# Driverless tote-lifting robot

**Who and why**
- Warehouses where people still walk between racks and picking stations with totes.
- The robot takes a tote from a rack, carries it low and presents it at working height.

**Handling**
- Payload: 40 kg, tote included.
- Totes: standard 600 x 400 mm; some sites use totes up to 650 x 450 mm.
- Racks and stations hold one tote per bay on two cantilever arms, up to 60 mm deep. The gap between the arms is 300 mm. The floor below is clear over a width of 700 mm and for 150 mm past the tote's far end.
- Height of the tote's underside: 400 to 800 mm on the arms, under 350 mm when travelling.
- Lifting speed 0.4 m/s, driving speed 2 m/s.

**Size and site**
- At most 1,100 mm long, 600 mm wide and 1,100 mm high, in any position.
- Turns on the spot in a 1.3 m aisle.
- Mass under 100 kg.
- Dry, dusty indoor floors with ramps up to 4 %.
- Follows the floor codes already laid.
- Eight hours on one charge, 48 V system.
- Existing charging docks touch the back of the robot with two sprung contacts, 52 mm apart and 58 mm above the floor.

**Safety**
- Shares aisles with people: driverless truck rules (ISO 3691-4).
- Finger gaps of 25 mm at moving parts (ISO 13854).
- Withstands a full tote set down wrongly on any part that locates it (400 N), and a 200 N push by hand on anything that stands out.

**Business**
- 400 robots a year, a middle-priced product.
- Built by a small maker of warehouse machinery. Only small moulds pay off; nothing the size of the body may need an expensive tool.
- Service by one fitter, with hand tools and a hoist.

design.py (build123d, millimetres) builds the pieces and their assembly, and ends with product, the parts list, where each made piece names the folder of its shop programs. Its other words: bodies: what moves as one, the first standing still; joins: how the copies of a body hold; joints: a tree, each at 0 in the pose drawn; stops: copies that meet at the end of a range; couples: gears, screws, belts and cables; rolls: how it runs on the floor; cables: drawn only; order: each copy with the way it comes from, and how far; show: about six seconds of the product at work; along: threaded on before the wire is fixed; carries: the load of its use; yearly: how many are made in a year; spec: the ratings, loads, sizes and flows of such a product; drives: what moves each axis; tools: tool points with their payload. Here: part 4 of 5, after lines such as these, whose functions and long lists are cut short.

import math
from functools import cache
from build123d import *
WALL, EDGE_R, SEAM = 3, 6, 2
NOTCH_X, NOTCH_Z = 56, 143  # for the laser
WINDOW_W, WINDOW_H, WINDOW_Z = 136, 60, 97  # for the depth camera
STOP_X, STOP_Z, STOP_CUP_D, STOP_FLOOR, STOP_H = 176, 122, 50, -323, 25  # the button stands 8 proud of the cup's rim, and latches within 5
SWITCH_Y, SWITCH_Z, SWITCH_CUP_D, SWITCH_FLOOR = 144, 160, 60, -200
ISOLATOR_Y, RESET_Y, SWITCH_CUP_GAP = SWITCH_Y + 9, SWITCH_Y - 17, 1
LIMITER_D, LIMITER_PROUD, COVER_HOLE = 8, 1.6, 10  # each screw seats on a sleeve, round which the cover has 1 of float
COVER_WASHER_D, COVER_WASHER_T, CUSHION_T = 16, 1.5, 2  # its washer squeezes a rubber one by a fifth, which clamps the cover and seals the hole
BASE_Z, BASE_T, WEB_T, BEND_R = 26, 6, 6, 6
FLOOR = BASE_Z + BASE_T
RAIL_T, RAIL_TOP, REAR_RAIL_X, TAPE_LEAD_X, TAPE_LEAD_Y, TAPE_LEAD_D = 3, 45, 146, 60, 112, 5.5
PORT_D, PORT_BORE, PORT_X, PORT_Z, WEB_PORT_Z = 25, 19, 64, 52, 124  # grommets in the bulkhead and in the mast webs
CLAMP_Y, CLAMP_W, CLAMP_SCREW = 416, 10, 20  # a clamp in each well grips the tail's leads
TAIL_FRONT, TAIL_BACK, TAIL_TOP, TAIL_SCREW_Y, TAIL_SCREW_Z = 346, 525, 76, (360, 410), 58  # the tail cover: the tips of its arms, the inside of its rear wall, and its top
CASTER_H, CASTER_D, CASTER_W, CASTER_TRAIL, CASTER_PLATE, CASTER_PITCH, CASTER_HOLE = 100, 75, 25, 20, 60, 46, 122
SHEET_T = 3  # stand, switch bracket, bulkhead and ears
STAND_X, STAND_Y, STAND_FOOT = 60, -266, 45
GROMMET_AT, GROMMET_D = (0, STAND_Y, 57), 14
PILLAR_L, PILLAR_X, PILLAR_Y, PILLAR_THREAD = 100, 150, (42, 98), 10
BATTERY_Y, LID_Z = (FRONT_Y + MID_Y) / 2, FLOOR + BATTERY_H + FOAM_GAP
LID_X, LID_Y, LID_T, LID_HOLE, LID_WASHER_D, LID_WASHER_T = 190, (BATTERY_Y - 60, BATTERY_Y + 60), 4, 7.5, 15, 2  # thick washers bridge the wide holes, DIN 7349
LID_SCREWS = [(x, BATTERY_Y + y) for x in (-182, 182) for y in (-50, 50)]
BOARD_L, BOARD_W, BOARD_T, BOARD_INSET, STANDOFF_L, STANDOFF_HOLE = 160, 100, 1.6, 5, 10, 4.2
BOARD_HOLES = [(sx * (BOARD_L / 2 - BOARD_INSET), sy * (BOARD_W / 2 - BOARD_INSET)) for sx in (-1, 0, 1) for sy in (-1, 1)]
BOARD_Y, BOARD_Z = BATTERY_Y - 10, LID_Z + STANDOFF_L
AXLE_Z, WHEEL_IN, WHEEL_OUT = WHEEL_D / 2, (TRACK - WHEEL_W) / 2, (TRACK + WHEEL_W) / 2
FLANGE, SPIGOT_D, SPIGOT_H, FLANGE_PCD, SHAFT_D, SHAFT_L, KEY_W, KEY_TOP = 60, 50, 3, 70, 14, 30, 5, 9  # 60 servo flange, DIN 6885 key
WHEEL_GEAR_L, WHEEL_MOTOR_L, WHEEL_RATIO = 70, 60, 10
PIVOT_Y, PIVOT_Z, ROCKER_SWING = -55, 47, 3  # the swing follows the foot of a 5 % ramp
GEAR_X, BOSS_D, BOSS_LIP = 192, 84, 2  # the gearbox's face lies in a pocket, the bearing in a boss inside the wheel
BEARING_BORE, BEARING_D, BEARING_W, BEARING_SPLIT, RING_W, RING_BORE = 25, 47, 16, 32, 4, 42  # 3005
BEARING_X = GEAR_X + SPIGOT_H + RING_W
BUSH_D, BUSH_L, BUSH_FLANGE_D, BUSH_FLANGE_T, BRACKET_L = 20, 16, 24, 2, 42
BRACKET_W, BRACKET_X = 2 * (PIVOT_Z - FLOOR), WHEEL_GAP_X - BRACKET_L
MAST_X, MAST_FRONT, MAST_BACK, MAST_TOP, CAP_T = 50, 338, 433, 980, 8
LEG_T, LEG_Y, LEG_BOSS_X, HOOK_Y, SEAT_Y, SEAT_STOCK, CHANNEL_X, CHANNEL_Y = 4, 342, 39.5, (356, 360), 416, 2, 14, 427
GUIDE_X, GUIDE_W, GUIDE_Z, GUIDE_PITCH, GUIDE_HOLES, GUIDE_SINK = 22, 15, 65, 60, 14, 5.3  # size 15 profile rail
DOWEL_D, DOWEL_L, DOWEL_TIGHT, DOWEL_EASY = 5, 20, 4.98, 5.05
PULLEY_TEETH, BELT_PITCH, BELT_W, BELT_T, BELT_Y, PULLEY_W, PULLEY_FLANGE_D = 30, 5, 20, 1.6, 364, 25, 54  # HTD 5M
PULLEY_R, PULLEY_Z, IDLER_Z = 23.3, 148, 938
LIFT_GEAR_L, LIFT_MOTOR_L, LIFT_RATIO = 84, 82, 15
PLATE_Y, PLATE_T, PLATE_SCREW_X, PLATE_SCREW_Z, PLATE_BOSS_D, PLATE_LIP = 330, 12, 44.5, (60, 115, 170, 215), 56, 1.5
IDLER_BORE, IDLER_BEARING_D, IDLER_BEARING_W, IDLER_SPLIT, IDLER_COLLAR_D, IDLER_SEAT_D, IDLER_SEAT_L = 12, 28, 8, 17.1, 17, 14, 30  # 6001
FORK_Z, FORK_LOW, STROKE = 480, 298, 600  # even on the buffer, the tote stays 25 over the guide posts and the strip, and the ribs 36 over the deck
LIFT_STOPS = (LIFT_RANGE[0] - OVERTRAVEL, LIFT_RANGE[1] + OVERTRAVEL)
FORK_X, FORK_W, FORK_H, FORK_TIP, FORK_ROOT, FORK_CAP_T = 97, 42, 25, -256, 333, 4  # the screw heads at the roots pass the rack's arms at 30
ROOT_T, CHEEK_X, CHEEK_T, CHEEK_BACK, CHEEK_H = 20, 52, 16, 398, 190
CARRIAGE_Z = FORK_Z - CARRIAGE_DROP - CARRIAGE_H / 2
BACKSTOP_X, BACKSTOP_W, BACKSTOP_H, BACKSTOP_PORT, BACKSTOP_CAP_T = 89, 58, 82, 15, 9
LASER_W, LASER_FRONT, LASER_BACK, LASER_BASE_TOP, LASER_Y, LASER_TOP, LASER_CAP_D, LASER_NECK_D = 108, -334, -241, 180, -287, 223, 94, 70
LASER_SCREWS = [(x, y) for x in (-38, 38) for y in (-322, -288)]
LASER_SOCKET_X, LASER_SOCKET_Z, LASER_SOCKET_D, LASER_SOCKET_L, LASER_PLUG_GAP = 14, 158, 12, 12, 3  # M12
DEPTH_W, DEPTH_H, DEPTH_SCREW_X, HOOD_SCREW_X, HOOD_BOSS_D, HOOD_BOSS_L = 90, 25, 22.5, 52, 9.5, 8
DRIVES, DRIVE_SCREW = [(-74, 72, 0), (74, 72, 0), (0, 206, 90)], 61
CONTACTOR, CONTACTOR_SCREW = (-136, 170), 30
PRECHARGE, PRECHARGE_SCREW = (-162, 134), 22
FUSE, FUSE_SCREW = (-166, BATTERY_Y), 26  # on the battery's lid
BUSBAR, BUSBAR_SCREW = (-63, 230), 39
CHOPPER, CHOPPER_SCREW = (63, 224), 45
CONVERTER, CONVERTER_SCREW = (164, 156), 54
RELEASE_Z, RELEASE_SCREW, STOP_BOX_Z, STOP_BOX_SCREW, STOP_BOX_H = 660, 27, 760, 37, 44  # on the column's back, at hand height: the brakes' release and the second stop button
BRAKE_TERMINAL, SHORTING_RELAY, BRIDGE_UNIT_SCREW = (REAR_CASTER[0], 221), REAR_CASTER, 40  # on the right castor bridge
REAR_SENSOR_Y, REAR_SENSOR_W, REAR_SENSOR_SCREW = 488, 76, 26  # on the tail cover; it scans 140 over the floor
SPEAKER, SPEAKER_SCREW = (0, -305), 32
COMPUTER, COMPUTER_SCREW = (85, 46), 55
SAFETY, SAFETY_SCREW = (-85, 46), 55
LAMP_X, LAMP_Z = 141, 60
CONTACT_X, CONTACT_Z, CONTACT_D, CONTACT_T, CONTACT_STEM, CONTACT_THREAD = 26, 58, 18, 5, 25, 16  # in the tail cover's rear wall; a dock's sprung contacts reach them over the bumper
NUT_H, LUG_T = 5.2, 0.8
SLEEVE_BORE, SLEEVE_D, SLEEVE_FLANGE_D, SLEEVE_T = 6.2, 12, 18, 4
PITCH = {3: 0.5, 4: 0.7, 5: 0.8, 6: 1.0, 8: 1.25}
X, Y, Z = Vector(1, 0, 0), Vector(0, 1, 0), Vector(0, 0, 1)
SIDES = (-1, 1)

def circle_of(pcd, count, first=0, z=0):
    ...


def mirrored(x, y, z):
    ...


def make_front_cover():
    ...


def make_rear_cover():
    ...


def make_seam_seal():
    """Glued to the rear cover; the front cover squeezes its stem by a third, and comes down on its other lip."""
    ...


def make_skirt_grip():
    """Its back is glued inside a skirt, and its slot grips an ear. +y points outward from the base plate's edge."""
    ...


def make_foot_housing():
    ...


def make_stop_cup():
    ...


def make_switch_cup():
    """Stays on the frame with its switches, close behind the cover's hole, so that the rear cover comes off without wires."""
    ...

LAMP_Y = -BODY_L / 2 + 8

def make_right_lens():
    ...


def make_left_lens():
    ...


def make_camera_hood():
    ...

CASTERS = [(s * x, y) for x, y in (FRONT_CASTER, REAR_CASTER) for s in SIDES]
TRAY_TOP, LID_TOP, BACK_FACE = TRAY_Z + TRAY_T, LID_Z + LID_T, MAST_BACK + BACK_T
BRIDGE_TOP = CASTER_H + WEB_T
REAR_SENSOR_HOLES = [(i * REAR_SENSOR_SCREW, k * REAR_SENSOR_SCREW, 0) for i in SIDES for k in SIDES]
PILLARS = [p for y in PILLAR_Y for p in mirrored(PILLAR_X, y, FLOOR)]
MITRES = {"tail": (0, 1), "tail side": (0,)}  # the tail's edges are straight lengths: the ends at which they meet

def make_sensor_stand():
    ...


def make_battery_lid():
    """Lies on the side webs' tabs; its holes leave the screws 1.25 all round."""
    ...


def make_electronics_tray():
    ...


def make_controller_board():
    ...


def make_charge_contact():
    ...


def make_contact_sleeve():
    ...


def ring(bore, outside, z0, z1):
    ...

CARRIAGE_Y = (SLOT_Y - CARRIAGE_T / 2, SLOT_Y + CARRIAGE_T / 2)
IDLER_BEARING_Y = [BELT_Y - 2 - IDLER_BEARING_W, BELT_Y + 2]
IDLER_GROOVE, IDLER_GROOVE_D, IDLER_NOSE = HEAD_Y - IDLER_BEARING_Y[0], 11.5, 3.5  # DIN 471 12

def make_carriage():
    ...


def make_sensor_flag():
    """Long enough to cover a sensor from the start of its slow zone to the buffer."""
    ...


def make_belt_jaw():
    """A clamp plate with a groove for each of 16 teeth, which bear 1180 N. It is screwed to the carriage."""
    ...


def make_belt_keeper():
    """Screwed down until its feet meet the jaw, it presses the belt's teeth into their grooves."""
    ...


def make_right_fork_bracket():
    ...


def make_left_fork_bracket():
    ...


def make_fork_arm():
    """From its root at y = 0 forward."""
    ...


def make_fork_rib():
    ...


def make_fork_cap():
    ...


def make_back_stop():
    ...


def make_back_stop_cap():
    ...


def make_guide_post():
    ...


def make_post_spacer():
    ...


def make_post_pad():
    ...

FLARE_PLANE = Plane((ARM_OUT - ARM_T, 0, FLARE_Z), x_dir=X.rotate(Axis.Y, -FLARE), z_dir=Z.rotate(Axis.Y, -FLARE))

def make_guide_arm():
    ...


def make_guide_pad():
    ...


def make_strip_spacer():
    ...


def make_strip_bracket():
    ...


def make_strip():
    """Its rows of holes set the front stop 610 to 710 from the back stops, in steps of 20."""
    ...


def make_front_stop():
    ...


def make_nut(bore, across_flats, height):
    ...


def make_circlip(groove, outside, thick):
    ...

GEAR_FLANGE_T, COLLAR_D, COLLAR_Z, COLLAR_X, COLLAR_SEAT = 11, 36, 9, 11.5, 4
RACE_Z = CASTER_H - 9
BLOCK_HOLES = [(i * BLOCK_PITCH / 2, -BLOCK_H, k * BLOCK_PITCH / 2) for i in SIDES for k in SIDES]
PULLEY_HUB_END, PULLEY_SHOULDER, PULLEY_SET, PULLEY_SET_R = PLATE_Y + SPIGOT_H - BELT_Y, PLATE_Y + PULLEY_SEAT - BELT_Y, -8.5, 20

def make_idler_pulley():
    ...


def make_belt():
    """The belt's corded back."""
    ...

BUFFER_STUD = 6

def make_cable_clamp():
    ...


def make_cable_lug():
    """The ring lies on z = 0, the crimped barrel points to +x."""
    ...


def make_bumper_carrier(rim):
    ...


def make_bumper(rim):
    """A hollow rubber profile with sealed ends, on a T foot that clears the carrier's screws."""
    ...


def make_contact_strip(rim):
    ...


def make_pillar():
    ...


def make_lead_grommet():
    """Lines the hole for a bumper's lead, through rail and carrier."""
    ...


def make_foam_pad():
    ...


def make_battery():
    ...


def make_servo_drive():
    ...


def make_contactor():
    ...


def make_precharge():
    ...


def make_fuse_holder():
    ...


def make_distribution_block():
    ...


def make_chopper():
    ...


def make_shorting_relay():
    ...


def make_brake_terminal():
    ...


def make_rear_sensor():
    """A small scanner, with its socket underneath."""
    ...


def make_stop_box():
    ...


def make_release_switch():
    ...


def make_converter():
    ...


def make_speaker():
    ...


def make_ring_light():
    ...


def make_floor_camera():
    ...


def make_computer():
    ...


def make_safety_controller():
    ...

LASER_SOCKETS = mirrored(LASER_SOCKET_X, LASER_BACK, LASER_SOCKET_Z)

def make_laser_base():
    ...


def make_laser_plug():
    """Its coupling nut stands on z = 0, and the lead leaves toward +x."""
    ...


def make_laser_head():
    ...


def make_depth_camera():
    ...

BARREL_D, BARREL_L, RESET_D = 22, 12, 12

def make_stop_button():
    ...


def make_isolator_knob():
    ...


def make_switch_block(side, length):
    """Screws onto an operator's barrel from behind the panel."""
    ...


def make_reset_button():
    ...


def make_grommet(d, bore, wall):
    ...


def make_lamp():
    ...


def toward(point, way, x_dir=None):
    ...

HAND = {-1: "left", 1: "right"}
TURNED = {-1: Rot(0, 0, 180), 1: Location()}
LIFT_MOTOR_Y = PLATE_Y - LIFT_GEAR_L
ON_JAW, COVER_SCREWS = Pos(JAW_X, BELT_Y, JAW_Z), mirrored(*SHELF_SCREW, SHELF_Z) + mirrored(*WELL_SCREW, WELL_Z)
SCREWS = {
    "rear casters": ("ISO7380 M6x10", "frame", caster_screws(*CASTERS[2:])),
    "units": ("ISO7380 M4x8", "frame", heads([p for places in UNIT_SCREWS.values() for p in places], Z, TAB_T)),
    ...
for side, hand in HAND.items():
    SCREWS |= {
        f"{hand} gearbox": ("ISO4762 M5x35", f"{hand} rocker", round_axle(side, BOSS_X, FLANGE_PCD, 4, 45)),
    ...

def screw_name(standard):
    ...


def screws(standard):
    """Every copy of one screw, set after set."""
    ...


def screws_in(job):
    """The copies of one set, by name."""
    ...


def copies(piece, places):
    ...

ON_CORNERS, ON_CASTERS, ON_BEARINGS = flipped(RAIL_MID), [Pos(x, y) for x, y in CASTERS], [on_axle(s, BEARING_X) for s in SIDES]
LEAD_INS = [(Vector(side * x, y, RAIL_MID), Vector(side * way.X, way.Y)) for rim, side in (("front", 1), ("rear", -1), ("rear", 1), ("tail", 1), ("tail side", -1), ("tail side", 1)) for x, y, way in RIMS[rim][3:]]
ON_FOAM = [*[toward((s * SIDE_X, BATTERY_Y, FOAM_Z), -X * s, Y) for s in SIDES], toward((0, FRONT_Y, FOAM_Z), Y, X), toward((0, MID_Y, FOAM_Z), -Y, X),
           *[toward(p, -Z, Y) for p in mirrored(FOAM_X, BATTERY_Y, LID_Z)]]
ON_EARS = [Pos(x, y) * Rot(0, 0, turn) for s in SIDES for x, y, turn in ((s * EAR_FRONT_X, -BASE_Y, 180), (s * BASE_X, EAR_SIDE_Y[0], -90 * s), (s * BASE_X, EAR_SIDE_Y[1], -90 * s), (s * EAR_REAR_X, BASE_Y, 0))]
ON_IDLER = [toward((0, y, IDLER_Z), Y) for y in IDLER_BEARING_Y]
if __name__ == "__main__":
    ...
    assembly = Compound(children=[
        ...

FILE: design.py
        *copies(ring(IDLER_BORE, IDLER_SPLIT, 0, IDLER_BEARING_W), ON_IDLER),  # Idler bearing inner
        *copies(ring(IDLER_SPLIT, IDLER_BEARING_D, 0, IDLER_BEARING_W), ON_IDLER),  # Idler bearing outer
        ON_IDLER[0] * ring(IDLER_BORE + 0.1, IDLER_COLLAR_D, IDLER_BEARING_W, IDLER_BEARING_Y[1] - IDLER_BEARING_Y[0]),  # Idler spacer-1
        toward((0, BELT_Y, IDLER_Z), Y, Z) * make_idler_pulley(),  # Idler pulley-1
        toward((0, IDLER_BEARING_Y[0], IDLER_Z), -Y) * make_circlip(IDLER_GROOVE_D, 15.5, 1),  # Idler circlip-1
        Pos(0, BELT_Y) * make_belt(),  # Belt-1
        make_carriage(),  # Carriage-1
        Pos(0, CARRIAGE_Y[1], CARRIAGE_Z) * make_sensor_flag(),  # Sensor flag-1
        ON_JAW * make_belt_jaw(),  # Belt jaw-1
        ON_JAW * make_belt_keeper(),  # Belt keeper-1
        make_left_fork_bracket(),  # Left fork bracket-1
        make_right_fork_bracket(),  # Right fork bracket-1
        *copies(make_fork_arm(), [Pos(s * FORK_X, FORK_ROOT, FORK_Z - FORK_H / 2) for s in SIDES]),  # Fork arm
        *copies(make_fork_rib(), [Pos(s * FORK_X, FORK_ROOT, FORK_Z - FORK_H) for s in SIDES]),  # Fork rib
        *copies(make_fork_cap(), [Pos(s * FORK_X, FORK_TIP, FORK_Z - FORK_H / 2) for s in SIDES]),  # Fork cap
        *copies(make_back_stop(), [Pos(s * BACKSTOP_X, FORK_ROOT + ROOT_T / 2, FORK_Z) for s in SIDES]),  # Back stop
        *copies(make_back_stop_cap(), [Pos(s * BACKSTOP_X, FORK_ROOT + ROOT_T / 2, FORK_Z + BACKSTOP_H) for s in SIDES]),  # Back stop cap
        Pos(0, BATTERY_Y, FLOOR) * make_battery(),  # Battery-1
        *copies(make_foam_pad(), ON_FOAM),  # Battery pad
        make_battery_lid(),  # Battery lid-1
        *copies(ring(5.3, LID_WASHER_D, 0, LID_WASHER_T), [Pos(x, y, LID_TOP) for x, y in LID_SCREWS]),  # Lid washer
        *copies(ring(3, STANDOFF_HOLE, 0, STANDOFF_L), [Pos(x, BOARD_Y + y, LID_Z) for x, y in BOARD_HOLES]),  # Standoff
        Pos(0, BOARD_Y, BOARD_Z) * make_controller_board(),  # Controller board-1
        *copies(make_pillar(), [Pos(p) for p in PILLARS]),  # Tray pillar
        make_electronics_tray(),  # Electronics tray-1
        Pos(*COMPUTER, TRAY_TOP) * make_computer(),  # Navigation computer-1
        Pos(*SAFETY, TRAY_TOP) * make_safety_controller(),  # Safety controller-1
        Pos(0, 0, TRAY_TOP) * make_floor_camera(),  # Floor camera-1
        Pos(0, 0, FLOOR) * make_ring_light(),  # Ring light-1
        *copies(make_servo_drive(), [Pos(x, y, FLOOR) * Rot(0, 0, turn) for x, y, turn in DRIVES]),  # Servo drive
        Pos(*CONTACTOR, FLOOR) * make_contactor(),  # Contactor-1
        Pos(*PRECHARGE, FLOOR) * make_precharge(),  # Precharge relay-1
        Pos(*FUSE, LID_TOP) * Rot(0, 0, 90) * make_fuse_holder(),  # Fuse-1
        Pos(*BUSBAR, FLOOR) * Rot(0, 0, 90) * make_distribution_block(),  # Distribution block-1
        Pos(*CHOPPER, FLOOR) * Rot(0, 0, 90) * make_chopper(),  # Brake chopper-1
        Pos(*BRAKE_TERMINAL, BRIDGE_TOP) * make_brake_terminal(),  # Brake terminal-1
        Pos(*SHORTING_RELAY, BRIDGE_TOP) * make_shorting_relay(),  # Shorting relay-1
        Pos(0, REAR_SENSOR_Y, TAIL_TOP) * make_rear_sensor(),  # Rear sensor-1
        toward((0, MAST_BACK, RELEASE_Z), Y, Z) * make_release_switch(),  # Release switch-1
        toward((0, MAST_BACK, STOP_BOX_Z), Y, Z) * make_stop_box(),  # Stop box-1
        Pos(*CONVERTER, FLOOR) * make_converter(),  # Converter-1
        Pos(*SPEAKER, FLOOR) * make_speaker(),  # Speaker-1
        *copies(make_cable_clamp(), [Pos(s * PORT_X, CLAMP_Y, FLOOR) * TURNED[s] for s in SIDES]),  # Cable clamp
        *copies(make_contact_sleeve(), [toward((s * CONTACT_X, TAIL_BACK + RAIL_T * (k > 0), CONTACT_Z), Y * k) for k in SIDES for s in SIDES]),  # Contact sleeve
        *copies(make_charge_contact(), [toward((s * CONTACT_X, TAIL_BACK + RAIL_T + SLEEVE_T, CONTACT_Z), Y) for s in SIDES]),  # Charge contact
        *copies(make_nut(6, 10, NUT_H), [toward((s * CONTACT_X, TAIL_BACK - SLEEVE_T - k * (NUT_H + LUG_T), CONTACT_Z), -Y) for k in (0, 1) for s in SIDES]),  # Contact nut
        *copies(make_cable_lug(), [toward((s * CONTACT_X, TAIL_BACK - SLEEVE_T - NUT_H, CONTACT_Z), -Y, X * s) for s in SIDES]),  # Cable lug
        make_sensor_stand(),  # Sensor stand-1
        toward(GROMMET_AT, Y) * make_grommet(GROMMET_D, 9, SHEET_T),  # Grommet-1
        make_laser_base(),  # Laser scanner-1
        Pos(0, LASER_Y, LASER_BASE_TOP) * make_laser_head(),  # Laser head-1
        *copies(make_laser_plug(), [toward(Vector(p) + Y * LASER_PLUG_GAP, Y, X * s) for s, p in zip(SIDES, LASER_SOCKETS)]),  # Laser plug
        toward((0, REAR_SENSOR_Y, TAIL_TOP - LASER_PLUG_GAP), -Z, -X) * make_laser_plug(),  # Laser plug-3
        Pos(0, STAND_Y, WINDOW_Z) * make_depth_camera(),  # Depth camera-1
        make_camera_hood(),  # Camera hood-1
        *copies(ring(4, 5, -6, 0), [toward(p, Y) for p in mirrored(HOOD_SCREW_X, STAND_Y, WINDOW_Z)]),  # Hood insert
        make_bumper_carrier("front"),  # Front bumper carrier-1
        *copies(make_bumper_carrier("rear"), ON_CORNERS),  # Rear bumper carrier
        make_bumper_carrier("tail"),  # Tail bumper carrier-1
        *copies(make_bumper_carrier("tail side"), ON_CORNERS),  # Tail side bumper carrier
        *copies(make_lead_grommet(), [toward(p, out) for p, out in LEAD_INS]),  # Lead grommet
        make_contact_strip("front"),  # Front contact strip-1
        *copies(make_contact_strip("rear"), ON_CORNERS),  # Rear contact strip
        make_contact_strip("tail"),  # Tail contact strip-1
        *copies(make_contact_strip("tail side"), ON_CORNERS),  # Tail side contact strip
        make_bumper("front"),  # Front bumper-1
        *copies(make_bumper("rear"), ON_CORNERS),  # Rear bumper
        make_bumper("tail"),  # Tail bumper-1
        *copies(make_bumper("tail side"), ON_CORNERS),  # Tail side bumper
        make_front_cover(),  # Front cover-1
        make_stop_cup(),  # Stop cup-1
        toward((STOP_X, STOP_FLOOR, STOP_Z), -Y, X) * make_stop_button(),  # Stop button-1
        toward((0, MAST_BACK + STOP_BOX_H, STOP_BOX_Z), Y, X) * make_stop_button(),  # Stop button-2
        toward((STOP_X, STOP_FLOOR + WALL, STOP_Z), -Y, X) * make_switch_block(30, 34),  # Stop contacts-1
        make_left_lens(),  # Left lens-1
        make_right_lens(),  # Right lens-1
        *copies(make_lamp(), [Pos(p) for p in mirrored(LAMP_X, LAMP_Y, LAMP_Z)]),  # Lamp
        make_rear_cover(),  # Rear cover-1
        *copies(ring(6.2, LIMITER_D, -WALL, LIMITER_PROUD), [Pos(p) for p in COVER_SCREWS]),  # Cover sleeve
        *copies(ring(LIMITER_D, COVER_WASHER_D, LIMITER_PROUD - CUSHION_T, LIMITER_PROUD), [Pos(p) for p in COVER_SCREWS]),  # Cover cushion
        *copies(ring(6.4, COVER_WASHER_D, LIMITER_PROUD, LIMITER_PROUD + COVER_WASHER_T), [Pos(p) for p in COVER_SCREWS]),  # Cover washer
        make_seam_seal(),  # Seam seal-1
        *copies(make_skirt_grip(), ON_EARS),  # Skirt grip
        make_foot_housing(),  # Foot housing-1
        make_switch_cup(),  # Switch cup-1
        toward((SWITCH_FLOOR, ISOLATOR_Y, SWITCH_Z), -X, Z) * make_isolator_knob(),  # Isolator knob-1
        toward((SWITCH_FLOOR + WALL + SHEET_T, ISOLATOR_Y, SWITCH_Z), -X, Z) * make_switch_block(34, 40),  # Isolator-1
        toward((SWITCH_FLOOR, RESET_Y, SWITCH_Z), -X, Z) * make_reset_button(),  # Reset button-1
        toward((SWITCH_FLOOR + WALL + SHEET_T, RESET_Y, SWITCH_Z), X, Z) * make_nut(RESET_D, 14, 3),  # Reset nut-1
        *copies(make_post_spacer(), TURNED.values()),  # Post spacer
        *copies(make_post_pad(), TURNED.values()),  # Post pad
        *copies(make_guide_post(), TURNED.values()),  # Guide post
        *copies(make_guide_arm(), TURNED.values()),  # Guide arm
        *copies(make_guide_pad(), [turn * FLARE_PLANE.location for turn in TURNED.values()]),  # Guide pad
        make_strip_spacer(),  # Strip spacer-1
        make_strip_bracket(),  # Strip bracket-1
        make_strip(),  # Strip-1
        make_front_stop(),  # Front stop-1
        *screws("ISO4762 M3x12"),  # Cap screw M3x12
        *screws("ISO4762 M3x16"),  # Cap screw M3x16
        *screws("ISO4762 M4x8"),  # Cap screw M4x8
        *screws("ISO4762 M4x12"),  # Cap screw M4x12
        *screws("ISO4762 M4x20"),  # Cap screw M4x20
        *screws("ISO4762 M4x35"),  # Cap screw M4x35
        *screws("ISO4762 M5x12"),  # Cap screw M5x12
        *screws("ISO4762 M5x16"),  # Cap screw M5x16
        *screws("ISO4762 M5x20"),  # Cap screw M5x20
        *screws("ISO4762 M5x25"),  # Cap screw M5x25
        *screws("ISO4762 M5x35"),  # Cap screw M5x35
        *screws("ISO4762 M5x55"),  # Cap screw M5x55
        *screws("ISO4762 M6x20"),  # Cap screw M6x20
        *screws("ISO4762 M8x25"),  # Cap screw M8x25
        *screws("ISO7380 M3x4"),  # Button screw M3x4
        *screws("ISO7380 M3x6"),  # Button screw M3x6
        *screws("ISO7380 M3x8"),  # Button screw M3x8
        *screws("ISO7380 M4x6"),  # Button screw M4x6
        *screws("ISO7380 M4x8"),  # Button screw M4x8
        *screws("ISO7380 M4x10"),  # Button screw M4x10
        *screws("ISO7380 M4x12"),  # Button screw M4x12
        *screws("ISO7380 M4x16"),  # Button screw M4x16
        *screws("ISO7380 M5x8"),  # Button screw M5x8
        *screws("ISO7380 M5x10"),  # Button screw M5x10
        *screws("ISO7380 M5x12"),  # Button screw M5x12
        *screws("ISO7380 M5x20"),  # Button screw M5x20
        *screws("ISO7380 M6x10"),  # Button screw M6x10
        *screws("ISO7380 M6x12"),  # Button screw M6x12
        *screws("ISO7380 M6x16"),  # Button screw M6x16
        *screws("ISO7380 M6x25"),  # Button screw M6x25
        *screws("ISO7380 M8x30"),  # Button screw M8x30
        *screws("ISO10642 M4x12"),  # Countersunk screw M4x12
        *screws("ISO10642 M5x20"),  # Countersunk screw M5x20
        *screws("ISO10642 M6x16"),  # Countersunk screw M6x16
        *screws("ISO4026 M4x6"),  # Set screw M4x6
        *screws("ISO4026 M6x20"),  # Set screw M6x20
    ])


# ================================================================ the product
YELLOW, BLACK, GREY = "#f7c40f", "#1c1d20", "#66676b"
FRAME_PAINT, BLACK_PAINT, BLACK_ANODISED, DARK_ANODISED = "#26282b paint", f"{BLACK} paint", "black anodised", "dark grey anodised"
STEEL, STRONG_STEEL, ALUMINIUM, EXTRUDED, SHEET_ALUMINIUM = "mild steel S235", "structural steel S355", "aluminium 6061-T6", "aluminium 6063-T6", "aluminium 5052-H32"
WHEEL_MOTOR = "servo motor 48 V 200 W 0.64 Nm 3000 rpm, 60 flange, with 24 V 1.3 Nm spring brake and two-channel safety encoder"
LIFT_MOTOR = "servo motor 48 V 400 W 1.27 Nm 3000 rpm, 60 flange, with 24 V 2 Nm spring brake and absolute safety encoder"
WHEEL_GEARBOX, LIFT_GEARBOX = "planetary gearbox size 60, 10:1, sealed", "planetary gearbox size 60, two stages, 15:1, sealed"
BEARING = "sealed double-row angular contact ball bearing 3005, 25 x 47 x 16"
CASTER, LASER = "swivel castor 75 mm, polyurethane on ball bearings, 100 kg, for powered vehicles", "safety laser scanner 24 V 4 W, 275 degrees, eight switched fields"
SAFETY_EDGES = {"Front": (880, 200), "Rear": (300, 68), "Tail": (278, 85), "Tail side": (218, 70)}  # length and grams


def made(material, finish, *names, **more):
    return {n: {"folder": n.lower().replace(" ", "_"), "material": material, "finish": finish, **more} for n in names}


def bought(name, grams, finish, material="steel", **more):
    return {"bought": name, "grams": grams, "finish": finish, "material": material, **more}


def threads(points, way, d, depth, male=False, pitch=None):
    return [{"male": male, "d": d, "pitch": pitch or PITCH[d], "from": list(p), "to": list(Vector(p) + way * depth)} for p in points]


def gearbox_threads(length):
    return threads(circle_of(FLANGE_PCD, 4, 45), -Z, 5, GEAR_FLANGE_T) + threads(circle_of(FLANGE_PCD, 4, 45, -length), Z, 5, GEAR_FLANGE_T)


def each(name, *numbers):
    return [f"{name}-{n}" for n in numbers]


def put(names, way=None, travel=60, **more):
    return {"put": [names] if isinstance(names, str) else list(names), **({} if way is None else {"from": list(way), "travel": travel}), **more}

def screw_in(*jobs, travel=0):
    """One step for each direction that these screws come from."""
    steps = {}
    for job in jobs:
        length = int(SCREWS[job][0].split("x")[1])
        for name, (_, way) in zip(screws_in(job), SCREWS[job][2]):
            steps.setdefault((tuple(round(v, 4) for v in way), travel or length + 2), []).append(name)
    return [put(names, way, far) for (way, far), names in steps.items()]


def group(name, *steps):
    return {"group": name, "steps": list(steps)}


ORIGIN = [(0, 0, 0)]
PIECES = {
    **made(STEEL, FRAME_PAINT, "Base plate", "Left side web", "Right side web", "Front web", "Middle web", "Rear web", "Left mast web", "Right mast web", "Mast yoke", "Caster bridge",
           "Switch bracket", "Pivot bracket", "Front bumper rail", "Rear bumper rail", "Bulkhead", "Cross tube", "Tab gusset", "Skirt ear"),
    **made(STRONG_STEEL, BLACK_PAINT, "Sensor stand", "Caster arm", "Tail cover"),
    **made(STEEL, "zinc steel", "Sensor flag"),
    **made(STRONG_STEEL, "#3a3b3f paint", "Strip"),
    **made(SHEET_ALUMINIUM, "aluminium", "Battery lid", "Electronics tray", "Strip spacer", "Post spacer"),
    **made(SHEET_ALUMINIUM, f"{GREY} paint", "Wheel disc"),
    **made(ALUMINIUM, "aluminium", "Left rocker", "Right rocker", "Bearing ring", "Stop block", "Idler block", "Belt jaw", "Belt keeper"),
    **made(ALUMINIUM, "grey anodised", "Wheel hub"),
    **made(ALUMINIUM, BLACK_ANODISED, "Mast back plate", "Motor plate", "Mast cap", "Carriage", "Left fork bracket", "Right fork bracket", "Guide post", "Guide arm", "Strip bracket"),
    **made(ALUMINIUM, DARK_ANODISED, "Fork rib"),
    **made(SHEET_ALUMINIUM, DARK_ANODISED, "Fork cap"),
    **made(EXTRUDED, BLACK_ANODISED, "Column"),
    **made(EXTRUDED, DARK_ANODISED, "Fork arm"),
    **made(EXTRUDED, "aluminium", "Face cover", "Back stop"),
    **made("steel C45", "blackened steel", "Axle", "Pivot pin", "Idler pin"),
    **made("free-cutting steel 11SMnPb30", "zinc steel", "Stop post"),
    **made("brass C360", "nickel", "Charge contact", threads=threads([(0, 0, -CONTACT_STEM)], Z, 6, CONTACT_THREAD, male=True)),
    **made("acetal (POM)", f"{BLACK} plastic", "Contact sleeve", "Guide pad", "Front stop"),
    **made("ABS", f"{YELLOW} plastic", "Front cover", "Rear cover", "Foot housing", "Stop cup", "Switch cup"),
    **made("ABS", f"{BLACK} plastic", "Camera hood", "Back stop cap"),
    **made("PETG", "#101114 plastic", "Left lens", "Right lens"),
    **made("TPU", "#6c6d71 plastic", "Tyre"),
    **made("rubber EPDM", "black rubber", "Skirt grip"),
    **made("FR4", "green", "Controller board"),
    **{f"{rim} bumper": bought(f"safety edge, hollow EPDM profile with contact strip and 8k2 end resistor, {length} long", grams, "#2e2f32 rubber", "rubber") for rim, (length, grams) in SAFETY_EDGES.items()},
    **{f"{rim} contact strip": bought(f"safety edge, hollow EPDM profile with contact strip and 8k2 end resistor, {length} long", round(0.03 * length), "black rubber", "rubber") for rim, (length, _) in SAFETY_EDGES.items()},
    **{f"{rim} bumper carrier": bought(f"aluminium C rail 14 x 6.5 for a safety edge, {length} long" + ", supplied bent" * (rim.lower() not in MITRES), round(0.1 * length), BLACK_ANODISED, "aluminium") for rim, (length, _) in SAFETY_EDGES.items()},
    "Caster plate": bought(CASTER, 130, "zinc steel"),
    "Caster fork": bought(CASTER, 190, "zinc steel"),
    "Caster wheel": bought(CASTER, 150, f"{GREY} plastic", "polyurethane"),
    "Rocker bush": bought("flanged sintered bronze bush 16 x 20 x 16", 15, "bronze", "sintered bronze"),
    "Pivot shim": bought("shim ring DIN 988 16 x 22 x 0.5", 0.7, "steel"),
    "Rocker stop": bought("hollow rubber buffer 20 x 9.7", 4, "black rubber", "rubber"),
    "Wheel bearing inner": bought(BEARING, 42, "steel"),
    "Wheel bearing outer": bought(BEARING, 68, "steel"),
    "Idler bearing inner": {"bought": "BEARING 6001"},
    "Idler bearing outer": {"bought": "BEARING 6001"},
    "Idler spacer": bought("spacer ring 12 x 17 x 4", 3.5, "steel"),
    "Pulley bearing inner": bought(BEARING, 42, "steel"),
    "Pulley bearing outer": bought(BEARING, 68, "steel"),
    "Idler washer": {"bought": "ISO7089 M6"},
    "Lid washer": bought("thick washer DIN 7349 5.3", 2.4, "zinc steel"),
    "Dowel": {"bought": f"ISO2338 {DOWEL_D}x{DOWEL_L}"},
    "Sight plug": bought("snap-in blanking plug 19, bright", 1.2, "#d8dadd plastic", "plastic"),
    "Tray pillar": bought("hexagon steel pillar M5 x 100, male and female", 43, "zinc steel", threads=threads(ORIGIN, -Z, 5, BASE_T, male=True) + threads([(0, 0, PILLAR_L)], -Z, 5, PILLAR_THREAD)),
    "Edge strip": bought("rubber edge grommet strip for 6 mm plate, 215 long", 6, "black rubber", "rubber"),
    "Battery pad": bought("self-adhesive foam strip 18 x 4, 80 long", 1, f"{BLACK} plastic", "foam"),
    "Cable clip": bought("self-adhesive cable clip for 3 mm", 0.6, "white plastic", "plastic"),
    "Twin clip": bought("self-adhesive cable clip for two leads to 5 mm", 0.6, "white plastic", "plastic"),
    "Cable clamp": bought("stand-off cable clamp for a bundle of 8 to 19, with a foot for M4", 3, f"{BLACK} plastic", "plastic"),
    "Cable lug": bought("crimp ring terminal M6, 4 mm2", 2, "nickel", "copper"),
    "Axle circlip": bought("circlip DIN 471 25", 2, "blackened steel", "spring steel", flexible=True),
    "Pivot circlip": bought("circlip DIN 471 16", 0.9, "blackened steel", "spring steel", flexible=True),
    "Idler circlip": bought("circlip DIN 471 12", 0.5, "blackened steel", "spring steel", flexible=True),
    "Wheel gearbox case": bought(WHEEL_GEARBOX, 620, "aluminium", threads=gearbox_threads(WHEEL_GEAR_L)),
    "Wheel gearbox carrier": bought(WHEEL_GEARBOX, 260, "steel"),
    "Wheel gearbox sun": bought(WHEEL_GEARBOX, 80, "steel", threads=threads([(-COLLAR_X, -0.5, COLLAR_Z - WHEEL_GEAR_L)], -Y, 4, 11)),
    "Lift gearbox case": bought(LIFT_GEARBOX, 760, "aluminium", threads=gearbox_threads(LIFT_GEAR_L)),
    "Lift gearbox carrier": bought(LIFT_GEARBOX, 360, "steel"),
    "Lift gearbox sun": bought(LIFT_GEARBOX, 90, "steel", threads=threads([(-COLLAR_X, -0.5, COLLAR_Z - LIFT_GEAR_L)], -Y, 4, 11)),
    "Wheel stator": bought(WHEEL_MOTOR, 620, BLACK_PAINT),
    "Wheel rotor": bought(WHEEL_MOTOR, 280, "steel"),
    "Wheel brake": bought(WHEEL_MOTOR, 320, "zinc steel"),
    "Wheel encoder": bought(WHEEL_MOTOR, 60, f"{BLACK} plastic", "plastic"),
    "Lift stator": bought(LIFT_MOTOR, 950, BLACK_PAINT),
    "Lift rotor": bought(LIFT_MOTOR, 420, "steel"),
    "Lift brake": bought(LIFT_MOTOR, 320, "zinc steel"),
    "Lift encoder": bought(LIFT_MOTOR, 60, f"{BLACK} plastic", "plastic"),
    "Drive pulley": bought("timing pulley HTD 5M, 30 teeth, bore 14 with keyway, hub finished to 25 k6", 350, "steel", threads=threads([(PULLEY_SET_R, 0, PULLEY_SET)], -X, 4, PULLEY_SET_R - KEY_TOP)),
    "Idler pulley": bought("timing idler pulley HTD 5M, 30 teeth, bore 28", 80, "aluminium", "aluminium"),
    "Belt": bought("endless timing belt HTD 5M-1730, 20 wide, polyurethane with steel cord", 150, "black rubber", "rubber"),
    "Guide rail": bought("profile guide rail size 15, 840 long", 1220, "steel"),
    "Guide block": bought("sealed ball guide block size 15", 180, "steel", threads=threads(BLOCK_HOLES, Y, 4, 6)),
    "Lift buffer": bought("rubber buffer 20 x 15 with M6 stud", 10, "black rubber", "rubber", threads=threads(ORIGIN, -Z, 6, BUFFER_STUD, male=True)),
    "Lift sensor": bought("flat inductive safety sensor 24 V, two outputs, 4 mm range", 15, "#e07818 plastic", "plastic"),
    "Brush strip": bought("self-adhesive felt strip 4 x 2", 6, f"{BLACK} plastic", "felt"),
    "Battery": bought("lithium iron phosphate battery 48 V 20 Ah with protection, thermistor, charge port and handles", 10000, "#2d5fa8 paint"),
    "Standoff": {"bought": f"STANDOFF M3x{STANDOFF_L}"},
    "Navigation computer": bought("fanless computer 24 V 15 W with Wi-Fi antennas, Ethernet and inertial sensor", 550, "aluminium", "aluminium"),
    "Safety controller": bought("two-channel safety controller 24 V 5 W with speed monitor for two encoders and relay outputs", 300, "#e8b800 plastic", "plastic"),
    "Floor camera": bought("code-reading camera 24 V 3 W with lens", 90, BLACK_PAINT, "aluminium"),
    "Ring light": bought("LED ring light 24 V 3 W", 60, "white plastic", "plastic"),
    "Servo drive": bought("servo drive 48 V 12 A, 36 A peak, CANopen, with brake output from a separate 24 V input, safe torque off, and safely limited speed and torque", 330, "#33363b paint", "aluminium"),
    "Contactor": bought("DC contactor 48 V 100 A, 24 V coil, with mirror contact", 250, f"{BLACK} plastic", "plastic"),
    "Precharge relay": bought("precharge relay 48 V with 22 ohm 25 W resistor, 24 V coil", 70, f"{BLACK} plastic", "plastic"),
    "Brake chopper": bought("shunt regulator for 48 V drives, 57 V threshold, with 3.3 ohm resistor, 1 kW peak", 220, "aluminium", "aluminium"),
    "Fuse": bought("twin fuse holder with 58 V fuses, 40 A and 30 A", 60, "#b02820 plastic", "plastic"),
    "Rear sensor": bought("compact safety laser scanner 24 V 4 W, 275 degrees, 3 m, switched fields", 500, "#34363a paint", "aluminium",
                          threads=threads(REAR_SENSOR_HOLES, Z, 5, 9) + threads(ORIGIN, -Z, LASER_SOCKET_D, LASER_SOCKET_L, True, 1)),
    "Release switch": bought("boxed key switch 24 V 3 A, three poles, sprung to the middle, with a socket for a rescue battery", 90, "#8a8d91 plastic", "plastic"),
    "Shorting relay": bought("dynamic brake relay, 24 V coil, three changeover contacts 48 V 16 A that short the motor at rest, with a normally closed mirror contact", 130, f"{BLACK} plastic", "plastic"),
    "Brake terminal": bought("plug-in terminal module 24 V 3 A with six blocking diodes", 50, "#2f8f4a plastic", "plastic"),
    "Stop box": bought("emergency stop enclosure with switch contact block, two normally closed, 24 V 2 A", 110, "#e8b800 plastic", "plastic", threads=threads([(0, 0, STOP_BOX_H)], -Z, BARREL_D, BARREL_L, pitch=1)),
    "Distribution block": bought("distribution block with minus bar and four 58 V blade fuses, 3 x 15 A and 5 A", 130, "#8a8d91 plastic", "plastic"),
    "Converter": bought("DC/DC converter 48 V to 24 V 150 W, fused outputs", 420, "aluminium", "aluminium"),
    "Speaker": bought("warning sounder 24 V 2 W", 90, f"{BLACK} plastic", "plastic"),
    "Contact nut": {"bought": "ISO4032 M6"},
    "Laser scanner": bought(LASER, 520, "#34363a paint", "aluminium", threads=threads([(x, y, NOTCH_Z) for x, y in LASER_SCREWS], Z, 5, 9)
                            + threads(LASER_SOCKETS, Y, LASER_SOCKET_D, LASER_SOCKET_L, True, 1)),
    "Laser plug": bought("angled M12 plug, keyed", 18, f"{BLACK} plastic", "plastic", threads=threads(ORIGIN, Z, LASER_SOCKET_D, LASER_SOCKET_L - LASER_PLUG_GAP, pitch=1)),
    "Laser head": bought(LASER, 150, "#222326 plastic", "plastic"),
    "Depth camera": bought("stereo depth camera, USB 5 V 3 W", 75, BLACK_PAINT, "aluminium", threads=threads(mirrored(DEPTH_SCREW_X, 0, 0), -Y, 3, 5)),
    "Cover sleeve": bought("compression sleeve 6.2 x 8 x 4.6", 0.7, "zinc steel"),
    "Cover cushion": bought("EPDM rubber washer 8 x 16 x 2", 0.4, "black rubber", "rubber"),
    "Cover washer": bought("washer DIN 522 6.4 x 16 x 1.5", 2, "blackened steel"),
    "Post pad": bought("self-adhesive EPDM rubber strip 7 x 1.2, 72 long", 0.7, "black rubber", "rubber"),
    "Seam seal": bought("closed-cell EPDM foam T profile 16 x 5, 380 long", 8, "black rubber", "foam"),
    "Bulkhead grommet": bought("rubber grommet 19 x 25 x 3", 2, "black rubber", "rubber"),
    "Web grommet": bought("rubber grommet 19 x 25 x 6", 3, "black rubber", "rubber"),
    "Lead grommet": bought("rubber grommet 3.5 x 5.5 x 4.5", 0.1, "black rubber", "rubber"),
    "Grommet": bought("rubber grommet 9 x 14 x 3", 1, "black rubber", "rubber"),
    "Hood insert": {"bought": "INSERT M4x6"},
    "Stop button": bought("emergency stop mushroom operator, 22 mm, twist to release", 30, "#e0202a plastic", "plastic", threads=threads(ORIGIN, -Z, BARREL_D, BARREL_L, True, 1)),
    "Stop contacts": bought("switch contact block, two normally closed, 24 V 2 A", 30, f"{BLACK} plastic", "plastic", threads=threads(ORIGIN, -Z, BARREL_D, BARREL_L, pitch=1)),
    "Isolator knob": bought("rotary operator, 22 mm", 25, f"{BLACK} plastic", "plastic", threads=threads(ORIGIN, -Z, BARREL_D, BARREL_L, True, 1)),
    "Isolator": bought("battery isolator switch 48 V 40 A", 110, f"{BLACK} plastic", "plastic", threads=threads(ORIGIN, -Z, BARREL_D, BARREL_L, pitch=1)),
    "Reset button": bought("push button switch 12 mm, 24 V 2 A", 8, "#2a62c8 plastic", "plastic", threads=threads(ORIGIN, -Z, RESET_D, 14, True, 1)),
    "Reset nut": bought("panel nut M12 x 1", 1.4, "nickel", "brass", threads=threads(ORIGIN, Z, RESET_D, 3, pitch=1)),
    "Lamp": bought("LED lamp module 24 V 1 W", 6, "white plastic", "plastic"),
    **{screw_name(standard): {"bought": standard, "finish": "blackened steel"} for standard, _, _ in SCREWS.values()},
}

BODIES = {
    "frame": ["Base plate-1"],
    "carriage": ["Carriage-1", "Sensor flag-1", "Belt jaw-1", "Belt keeper-1", "Left fork bracket-1", "Right fork bracket-1", *each("Guide block", 1, 2, 3, 4),
                 *[c for name in ("Fork arm", "Fork rib", "Fork cap", "Back stop", "Back stop cap") for c in each(name, 1, 2)]],
    "lift pulley": ["Drive pulley-1", "Pulley bearing inner-1", "Lift gearbox carrier-1"],
    "lift rotor": ["Lift rotor-1", "Lift gearbox sun-1"],
    "idler": ["Idler pulley-1", *each("Idler bearing outer", 1, 2)],
}
JOINTS = [
    {"name": "lift", "type": "slide", "on": "frame", "moves": "carriage", "at": [GUIDE_X, SEAT_Y - GUIDE_W / 2, CARRIAGE_Z], "axis": Z, "range": LIFT_STOPS},
    {"name": "lift pulley", "type": "hinge", "on": "frame", "moves": "lift pulley", "at": [0, PLATE_Y, PULLEY_Z], "axis": Y},
    {"name": "lift rotor", "type": "hinge", "on": "frame", "moves": "lift rotor", "at": [0, LIFT_MOTOR_Y, PULLEY_Z], "axis": Y},
    {"name": "idler", "type": "hinge", "on": "frame", "moves": "idler", "at": [0, BELT_Y, IDLER_Z], "axis": Y},
]
BELT_RATIO = -360 / (PULLEY_TEETH * BELT_PITCH)  # degrees of the pulley for 1 mm of lift
COUPLES = [
    {"follows": "lift pulley", "drive": "lift", "ratio": BELT_RATIO, "between": ["Drive pulley-1", "Belt jaw-1"], "belt": "Belt-1"},
    {"follows": "idler", "drive": "lift pulley", "between": ["Idler pulley-1", "Drive pulley-1"], "belt": "Belt-1"},
    {"follows": "lift rotor", "drive": "lift pulley", "ratio": LIFT_RATIO, "between": ["Lift gearbox sun-1", "Lift gearbox carrier-1"], "unit": True},
]
# 1.27 Nm x 15 x 0.9 on a pitch radius of 23.9 mm; 0.4 m/s is 2400 rpm. The motor could give 2100 N: the drive's current is limited to what the belt's teeth carry.
# The jack screws set 1200 N in each strand (the free one then sounds 74 Hz), more than the drive or a braked stop pulls. The brake holds 1400 N, three times the loaded carriage.
DRIVEN = [{"joint": "lift", "by": ["Lift stator-1", "Lift rotor-1"], "rated": 710, "peak": 1000, "speed": 400, "brake": True}]
WEBS = ["Middle web-1", "Left side web-1", "Right side web-1", "Front web-1", "Rear web-1", "Left mast web-1", "Right mast web-1", "Mast yoke-1", "Bulkhead-1"]
RAILS, CARRIERS, BUMPERS, STRIPS = ([f"Front {name}-1", *each(f"Rear {name}", 1, 2)] for name in ("bumper rail", "bumper carrier", "bumper", "contact strip"))
TAIL_CARRIERS, TAIL_BUMPERS, TAIL_STRIPS = ([f"Tail {name}-1", *each(f"Tail side {name}", 1, 2)] for name in ("bumper carrier", "bumper", "contact strip"))
EARS, GUSSETS, FRONT_GRIPS, REAR_GRIPS = each("Skirt ear", *range(1, 9)), each("Tab gusset", 1, 2), each("Skirt grip", 1, 2, 5, 6), each("Skirt grip", 3, 4, 7, 8)
EDGE_STRIPS, FOAM_PADS, LEAD_GROMMETS = each("Edge strip", *range(1, 7)), each("Battery pad", *range(1, 7)), each("Lead grommet", *range(1, 7))
JOINS = [
    # MAG fillet welds, stitched
    *[[name, "Base plate-1", "weld"] for name in [*WEBS, *RAILS, *EARS, *each("Caster bridge", 1, 2), *each("Pivot bracket", 1, 2), "Switch bracket-1"]],
    *[[f"{hand} side web-1", f"{cross} web-1", "weld"] for hand in ("Left", "Right") for cross in ("Front", "Middle", "Rear")],
    *[[f"{hand} mast web-1", other, "weld"] for hand in ("Left", "Right") for other in ("Rear web-1", "Mast yoke-1", "Bulkhead-1")],
    *[["Cross tube-1", other, "weld"] for other in ("Left side web-1", "Right side web-1", "Middle web-1", *GUSSETS)],
    *[[gusset, "Middle web-1", "weld"] for gusset in GUSSETS],
    ["Lift rotor-1", "Lift gearbox sun-1", "clamp"],
    ["Pulley bearing inner-1", "Drive pulley-1", "press"],  # a shaft that turns is k6, drawn at the nominal size
    ["Idler pin-1", "Idler block-1", "press"],
    ["Idler circlip-1", "Idler pin-1", "snap"],
    *[[ring_copy, "Idler pulley-1", "press"] for ring_copy in each("Idler bearing outer", 1, 2)],
    *[[dowel, "Mast back plate-1", "press"] for dowel in each("Dowel", 1, 2)],
    *[[dowel, "Motor plate-1", "press"] for dowel in each("Dowel", 3, 4)],
    ["Sight plug-1", "Column-1", "snap"],
    *[[strip, web, "snap"] for strip, web in zip(EDGE_STRIPS, ["Rear web-1"] * 4 + ["Left mast web-1", "Right mast web-1"])],
    *[[pad, other, "glue"] for pad, other in zip(FOAM_PADS, ["Left side web-1", "Right side web-1", "Front web-1", "Middle web-1", "Battery lid-1", "Battery lid-1"])],
    *[[name, "Column-1", "glue"] for name in each("Brush strip", 1, 2, 3, 4) + each("Cable clip", 1, 2, 3, 4) + each("Twin clip", 1, 2, 3, 4)],
    *[[standoff, "Battery lid-1", "press"] for standoff in each("Standoff", *range(1, 7))],  # self-clinching
    *[[insert, "Camera hood-1", "press"] for insert in each("Hood insert", 1, 2)],  # knurled and melted in
    ["Grommet-1", "Sensor stand-1", "snap"],
    *[[grommet, "Bulkhead-1", "snap"] for grommet in each("Bulkhead grommet", 1, 2, 3)],
    *[[grommet, rail, "snap"] for grommet, rail in zip(LEAD_GROMMETS, RAILS + ["Tail cover-1"] * 3)],
    *[[strip, bumper, "glue"] for strip, bumper in zip(STRIPS + TAIL_STRIPS, BUMPERS + TAIL_BUMPERS)],  # bonded by their maker
    *[[bumper, "Tail bumper-1", "glue"] for bumper in TAIL_BUMPERS[1:]],  # at the mitres
    *[[name, "Front cover-1", "glue"] for name in ("Stop cup-1", "Left lens-1", "Right lens-1", *FRONT_GRIPS)],
    *[[name, "Rear cover-1", "glue"] for name in ("Foot housing-1", "Seam seal-1", *REAR_GRIPS)],
    ["Lamp-1", "Left lens-1", "glue"],
    ["Lamp-2", "Right lens-1", "glue"],
]
STOPS = [{"joint": "lift", "at": end, "between": ["Carriage-1", buffer]} for end, buffer in zip(LIFT_STOPS, each("Lift buffer", 1, 2))]
CASTER_JOINTS, DRIVE_STEPS, FORK_STEPS, GUIDE_STEPS = [], [], [], []
for n, ((x, y), body) in enumerate(zip(CASTERS, ("left rocker", "right rocker", "frame", "frame")), 1):
    BODIES |= {f"caster fork {n}": [f"Caster fork-{n}"], f"caster wheel {n}": [f"Caster wheel-{n}"]}
    CASTER_JOINTS += [{"name": f"swivel {n}", "type": "hinge", "on": body, "moves": f"caster fork {n}", "at": [x, y, RACE_Z], "axis": Z},
                      {"name": f"caster {n}", "type": "hinge", "on": f"caster fork {n}", "moves": f"caster wheel {n}", "at": [x, y + CASTER_TRAIL, CASTER_D / 2], "axis": X}]
for n, (side, hand) in enumerate(HAND.items(), 1):
    out, beam, bushes = X * side, f"{hand.title()} rocker-1", each("Rocker bush", 2 * n - 1, 2 * n)
    rocker, wheel, rotor = f"{hand} rocker", f"{hand} wheel", f"{hand} rotor"
    BODIES |= {
        rocker: [beam, *[f"{name}-{n}" for name in ("Pivot pin", "Pivot shim", "Pivot circlip", "Caster arm", "Caster plate", "Wheel bearing outer", "Bearing ring", "Wheel gearbox case", "Wheel stator", "Wheel brake", "Wheel encoder")]],
        wheel: [f"{name}-{n}" for name in ("Axle", "Axle circlip", "Wheel bearing inner", "Wheel hub", "Tyre", "Wheel disc", "Wheel gearbox carrier")],
        rotor: [f"Wheel rotor-{n}", f"Wheel gearbox sun-{n}"],
    }
    JOINTS += [
        # the floor holds the rocker, under its wheel and its castor
        {"name": rocker, "type": "hinge", "on": "frame", "moves": rocker, "at": [side * (BRACKET_X + BRACKET_L / 2), PIVOT_Y, PIVOT_Z], "axis": X, "range": [-ROCKER_SWING, ROCKER_SWING], "holds_by": "load"},
        {"name": wheel, "type": "hinge", "on": rocker, "moves": wheel, "at": [side * (BEARING_X + BEARING_W / 2), 0, AXLE_Z], "axis": X},
        {"name": rotor, "type": "hinge", "on": rocker, "moves": rotor, "at": [side * (GEAR_X - WHEEL_GEAR_L), 0, AXLE_Z], "axis": X},
    ]
    COUPLES += [{"follows": rotor, "drive": wheel, "ratio": WHEEL_RATIO, "between": [f"Wheel gearbox sun-{n}", f"Wheel gearbox carrier-{n}"], "unit": True}]
    # 0.64 Nm x 10 x 0.95; 2 m/s is 240 rpm
    DRIVEN += [{"joint": wheel, "by": [f"Wheel stator-{n}", f"Wheel rotor-{n}"], "rated": 6, "peak": 18, "speed": 1440, "brake": True}]
    STOPS += [{"joint": rocker, "at": ROCKER_SWING, "between": [beam, f"Stop post-{n}"]}, {"joint": rocker, "at": -ROCKER_SWING, "between": [beam, f"Rocker stop-{n}"]}]
    JOINS += [
        *[[f"Pivot bracket-{n}", web, "weld"] for web in (f"{hand.title()} side web-1", "Middle web-1")],
        [f"Caster bridge-{n}", f"{hand.title()} mast web-1", "weld"],
        *[[bush, f"Pivot bracket-{n}", "press"] for bush in bushes],
        [f"Pivot pin-{n}", beam, "press"],
        [f"Pivot circlip-{n}", f"Pivot pin-{n}", "snap"],
        [f"Wheel bearing inner-{n}", f"Axle-{n}", "press"],
        [f"Axle circlip-{n}", f"Axle-{n}", "snap"],
        [f"Rocker stop-{n}", f"Stop post-{n}", "press"],
        [f"Tyre-{n}", f"Wheel hub-{n}", "overmould"],
        [f"Wheel rotor-{n}", f"Wheel gearbox sun-{n}", "clamp"],
        [f"Back stop cap-{n}", f"Back stop-{n}", "glue"],
        [f"Web grommet-{n}", f"{hand.title()} mast web-1", "snap"],
        [f"Post pad-{n}", f"Guide post-{n}", "glue"],
    ]
    DRIVE_STEPS += [
        put(bushes[0], path=[list(-out * 18), [0, 32, 0], [0, 0, 200]]), put(bushes[1], out, 100),
        group(f"{hand} drive", put(beam), put(f"Pivot pin-{n}", out, 80),
              put([f"Wheel bearing inner-{n}", f"Wheel bearing outer-{n}"], -out), put(f"Axle-{n}", out),  # the press backs the inner ring through the open pocket
              put(f"Axle circlip-{n}", -out), put(f"Bearing ring-{n}", -out),
              put([f"Wheel gearbox {name}-{n}" for name in ("case", "carrier", "sun")], -out), *screw_in(f"{hand} gearbox"),
              put([f"Wheel {name}-{n}" for name in ("stator", "rotor", "brake", "encoder")], -out), *screw_in(f"{hand} motor"), *screw_in(f"{hand} collar", travel=40),
              put(f"Caster arm-{n}", -Z), *screw_in(f"{hand} caster arm"),
              group(wheel, put(f"Wheel hub-{n}"), put(f"Tyre-{n}", out)), put(f"@{wheel}", out), *screw_in(f"{hand} hub"),
              put(f"Wheel disc-{n}", out), *screw_in(f"{hand} disc")),
        put(f"@{hand} drive", out, 240), put(f"Pivot shim-{n}", path=[list(-out * 8), [0, -40, 0], [0, 0, 200]]), put(f"Pivot circlip-{n}", -out, 12),
        put([f"Caster {name}-{n}" for name in ("plate", "fork", "wheel")], -Z, 110), *screw_in(f"{hand} caster"),
        put(f"Rocker stop-{n}", path=[[side * 26, 0, 0], [0, 0, 200]]), put(f"Stop post-{n}", Z, 200), *screw_in(f"{hand} stop post"),
    ]
    FORK_STEPS += [
        group(f"{hand} fork",
              put(f"Fork arm-{n}"), put(f"Fork rib-{n}", -Z), *screw_in(f"{hand} rib"), put(f"Fork cap-{n}", -Y), *screw_in(f"{hand} tip"),
              put(f"{hand.title()} fork bracket-1", Y), *screw_in(f"{hand} root", f"{hand} spare"),
              put(f"Back stop-{n}", Z), *screw_in(f"{hand} back stop"), put(f"Back stop cap-{n}", Z)),
        put(f"@{hand} fork", out, 100), *screw_in(f"{hand} cheek"),
    ]
    GUIDE_STEPS += [
        group(f"{hand} guide", put(f"Guide post-{n}"), put(f"Post pad-{n}", -Z, 10), put(f"Guide arm-{n}", Z), *screw_in(f"{hand} arm", f"{hand} post spare"), put(f"Guide pad-{n}", Z), *screw_in(f"{hand} pad")),
        put(f"Post spacer-{n}", Z, 20), put(f"@{hand} guide", Z, 100),
    ]
JOINTS += CASTER_JOINTS
for job, (_, body, _) in SCREWS.items():
    BODIES[body] += screws_in(job)

ORDER = [
    put("Base plate-1"),
    put([*RAILS, *each("Pivot bracket", 1, 2), "Switch bracket-1"], Z, 200), put(EARS, Z, 200),
    *[put(web, Z, 200) for web in WEBS], put(each("Caster bridge", 1, 2), Z, 200),
    put("Cross tube-1", path=[[0, 50, 0], [0, 0, 200]]), put(GUSSETS, Y, 50),
    put(each("Bulkhead grommet", 1, 2, 3), Y, 10), put("Web grommet-1", X, 12), put("Web grommet-2", -X, 12),
    put(EDGE_STRIPS[:4], Y, 10), put(EDGE_STRIPS[4], X, 10), put(EDGE_STRIPS[5], -X, 10),
    *[put(pad, way, 20) for pad, way in zip(FOAM_PADS, (X, -X, Y, -Y))],
    *[put([f"Caster {name}-{n}" for name in ("plate", "fork", "wheel")], -Z, 110) for n in (3, 4)], *screw_in("rear casters"),
    put("Ring light-1", path=[[0, 0, 20], [0, 30, 0], [0, 0, 180]]),
    put([*each("Servo drive", 1, 2, 3), "Contactor-1", "Precharge relay-1", "Converter-1", "Speaker-1", "Lift buffer-1", *each("Cable clamp", 1, 2)], Z, 200),
    put(["Distribution block-1", "Brake chopper-1"], path=[[0, 0, 40], [0, -20, 0], [0, 0, 160]]), *screw_in("units", travel=200),
    put(["Brake terminal-1", "Shorting relay-1"], Z, 100), *screw_in("bridge units"),
    *DRIVE_STEPS,
    put("Switch cup-1", -X), put(["Isolator knob-1", "Reset button-1"], -X), put(["Isolator-1", "Reset nut-1"], X, 16),
    group("lift", put("Column-1"), put(each("Lift sensor", 1, 2) + each("Cable clip", 1, 2, 3, 4) + each("Twin clip", 1, 2, 3, 4), -Y, 100), put(each("Guide rail", 1, 2), -Y, 100),
          put(["Release switch-1", "Stop box-1"], Y), *screw_in("mast units"), put("Stop button-2", Y),
          *screw_in("lift sensors", "rails"),  # the right rail is pushed against its shoulder; the left one's screws are tightened as the carriage is run along it
          put(each("Guide block", 1, 2, 3, 4), Z, 700),
          put(each("Brush strip", 1, 2), -X, 20), put(each("Brush strip", 3, 4), X, 20),
          put("Carriage-1", X, 130), *screw_in("blocks"), put("Sensor flag-1", Z, 650), *screw_in("flag"),
          group("stop", put("Stop block-1"), put("Lift buffer-2", -Z)), put("@stop", Z, 100), *screw_in("stop block"),
          group("idler", put("Idler block-1"), put("Idler pin-1", -Y), *[put(jack, -Z, 20) for jack in screws_in("jack")],
                group("idler wheel", put("Idler pulley-1"), put(["Idler bearing inner-1", "Idler bearing outer-1"], -Y), put("Idler spacer-1", Y), put(["Idler bearing inner-2", "Idler bearing outer-2"], Y)),
                put("@idler wheel", -Y), put("Idler circlip-1", -Y)),
          # the slack belt is laid over both loose pulleys on the bench, and clamped in its jaw; all then go into the column's open front
          group("belt drive", put("Motor plate-1"), put(each("Dowel", 3, 4), -Y, 30), put(["Pulley bearing inner-1", "Pulley bearing outer-1"], -Y),
                put("Drive pulley-1", Y),  # the press backs the inner ring from the front
                put([f"Lift gearbox {name}-1" for name in ("case", "carrier", "sun")], -Y), *screw_in("lift gearbox", "pulley"),
                put([f"Lift {name}-1" for name in ("stator", "rotor", "brake", "encoder")], -Y), *screw_in("lift motor"), *screw_in("lift collar", travel=40),
                put("@idler", Z, 60), put("Belt-1", in_place="wound"), put("Belt jaw-1", -Y, 50), put("Belt keeper-1", X, 20), *screw_in("keeper")),
          put("@belt drive", -Y, 100), *screw_in("motor plate", "jaw"),
          put(each("Idler washer", 1, 2), Y, 10), *screw_in("idler"),  # tightened once the jack screws have set the belt, with the column still open
          put("Face cover-1", Z, 760), put("Mast cap-1", Z), *screw_in("cap"), put("Sight plug-1", -X, 20),
          group("back plate", put("Mast back plate-1"), put(each("Dowel", 1, 2), -Y, 30)), put("@back plate", Y, 30), *screw_in("tower")),
    put("@lift", Z, 260), *screw_in("yoke"),  # it is set down on the yoke's ledges, and lifts out the same way
    group("tail", put("Tail cover-1"), put("Rear sensor-1", Z), *screw_in("rear sensor"), put("Laser plug-3", -Z, 40),
          put(each("Contact sleeve", 1, 2), -Y, 20), put(each("Contact sleeve", 3, 4), Y), put(each("Charge contact", 1, 2), Y), put(each("Contact nut", 1, 2), -Y, 16),
          put(each("Cable lug", 1, 2), -Y, 12), put(each("Contact nut", 3, 4), -Y, 12),
          put(TAIL_CARRIERS, -Z), *screw_in("tail carriers"), *[put(grommet, out, 12) for grommet, (_, out) in zip(LEAD_GROMMETS[3:], LEAD_INS[3:])],
          *[put([bumper, strip], way, 260) for bumper, strip, way in zip(TAIL_BUMPERS, TAIL_STRIPS, (X, -Y, -Y))]),  # the side lengths slide in from the front, up to their mitres
    put("@tail", Y, 130), *screw_in("tail cover"),
    put(each("Tray pillar", 1, 2, 3, 4), Z, 180), put("Electronics tray-1", Z, 100), *screw_in("tray"),
    put(["Navigation computer-1", "Safety controller-1", "Floor camera-1"], Z, 100), *screw_in("tray units"),
    put("Battery-1", Z, 200),
    group("lid", put("Battery lid-1"), put(each("Standoff", *range(1, 7)) + FOAM_PADS[4:], -Z), put("Fuse-1", Z), *screw_in("fuse")),
    put("@lid", Z, 80), put(each("Lid washer", 1, 2, 3, 4), Z, 10), *screw_in("lid"),
    put("Controller board-1", Z), *screw_in("board"),
    group("sensors", put("Sensor stand-1"), put("Grommet-1", Y, 20), put(["Laser scanner-1", "Laser head-1"], Z), *screw_in("laser"), put(each("Laser plug", 1, 2), Y, 20),
          put("Depth camera-1", -Y, 80), *screw_in("depth camera"),
          group("hood", put("Camera hood-1"), put(each("Hood insert", 1, 2), Y)), put("@hood", -Y, 80), *screw_in("hood")),
    put("@sensors", Z, 200), *screw_in("stand"),
    put(CARRIERS, -Z), *screw_in("carriers"), *[put(grommet, out, 12) for grommet, (_, out) in zip(LEAD_GROMMETS[:3], LEAD_INS)],
    *[put([bumper, strip], in_place="threaded") for bumper, strip in zip(BUMPERS, STRIPS)],  # each is drawn into its carrier from one end
    group("rear", put("Rear cover-1"), put("Foot housing-1", Z), put("Seam seal-1", -Y, 20), put(REAR_GRIPS, -Z, 40)),
    put("@rear", Z, 960),
    group("front", put("Front cover-1"), put("Stop cup-1", Y), put("Stop button-1", -Y), put("Stop contacts-1", Y), put(["Left lens-1", "Right lens-1"], -Z), put(each("Lamp", 1, 2), Y), put(FRONT_GRIPS, -Z, 40)),
    put("@front", Z, 200), *[put(each(f"Cover {name}", 1, 2, 3, 4), Z, 10) for name in ("sleeve", "cushion", "washer")], *screw_in("shelf", "well"),
    *GUIDE_STEPS, *screw_in("posts"),
    put("Strip spacer-1", Z), put("Strip bracket-1", Z), *screw_in("strip bracket"),
    group("strip", put("Strip-1"), put("Front stop-1", Z), *screw_in("front stop")), put("@strip", Z), *screw_in("strip"),
    *FORK_STEPS,
]


def lead(d, colour, corners, starts_on="frame"):
    """A cable along straight runs, bent at each corner to a little over three diameters."""
    points = [Vector(c) for c in corners]
    ways = [(b - a).normalized() for a, b in zip(points, points[1:])]
    through = [(points[0], ways[0])]
    for corner, before, after in zip(points[1:], ways, ways[1:]):
        reach = 3.3 * d * math.tan(math.radians(before.get_angle(after)) / 2)
        if (corner - before * reach - through[-1][0]).dot(before) > 2:
            through.append((corner - before * reach, before))
        through.append((corner + after * reach, after))
    through.append((points[-1], ways[-1]))
    return {"d": d, "finish": f"{colour} plastic", "through": [[starts_on if k == 0 else "frame", [round(v, 2) for v in p], list(way)] for k, (p, way) in enumerate(through)]}


RED, DARK, ORANGE, GREEN, BLUE, VIOLET, SIGNAL = "#c02820", "#202020", "#e8761c", "#2f8f4a", "#2a55b0", "#6a3fa0", "#8c8f94"
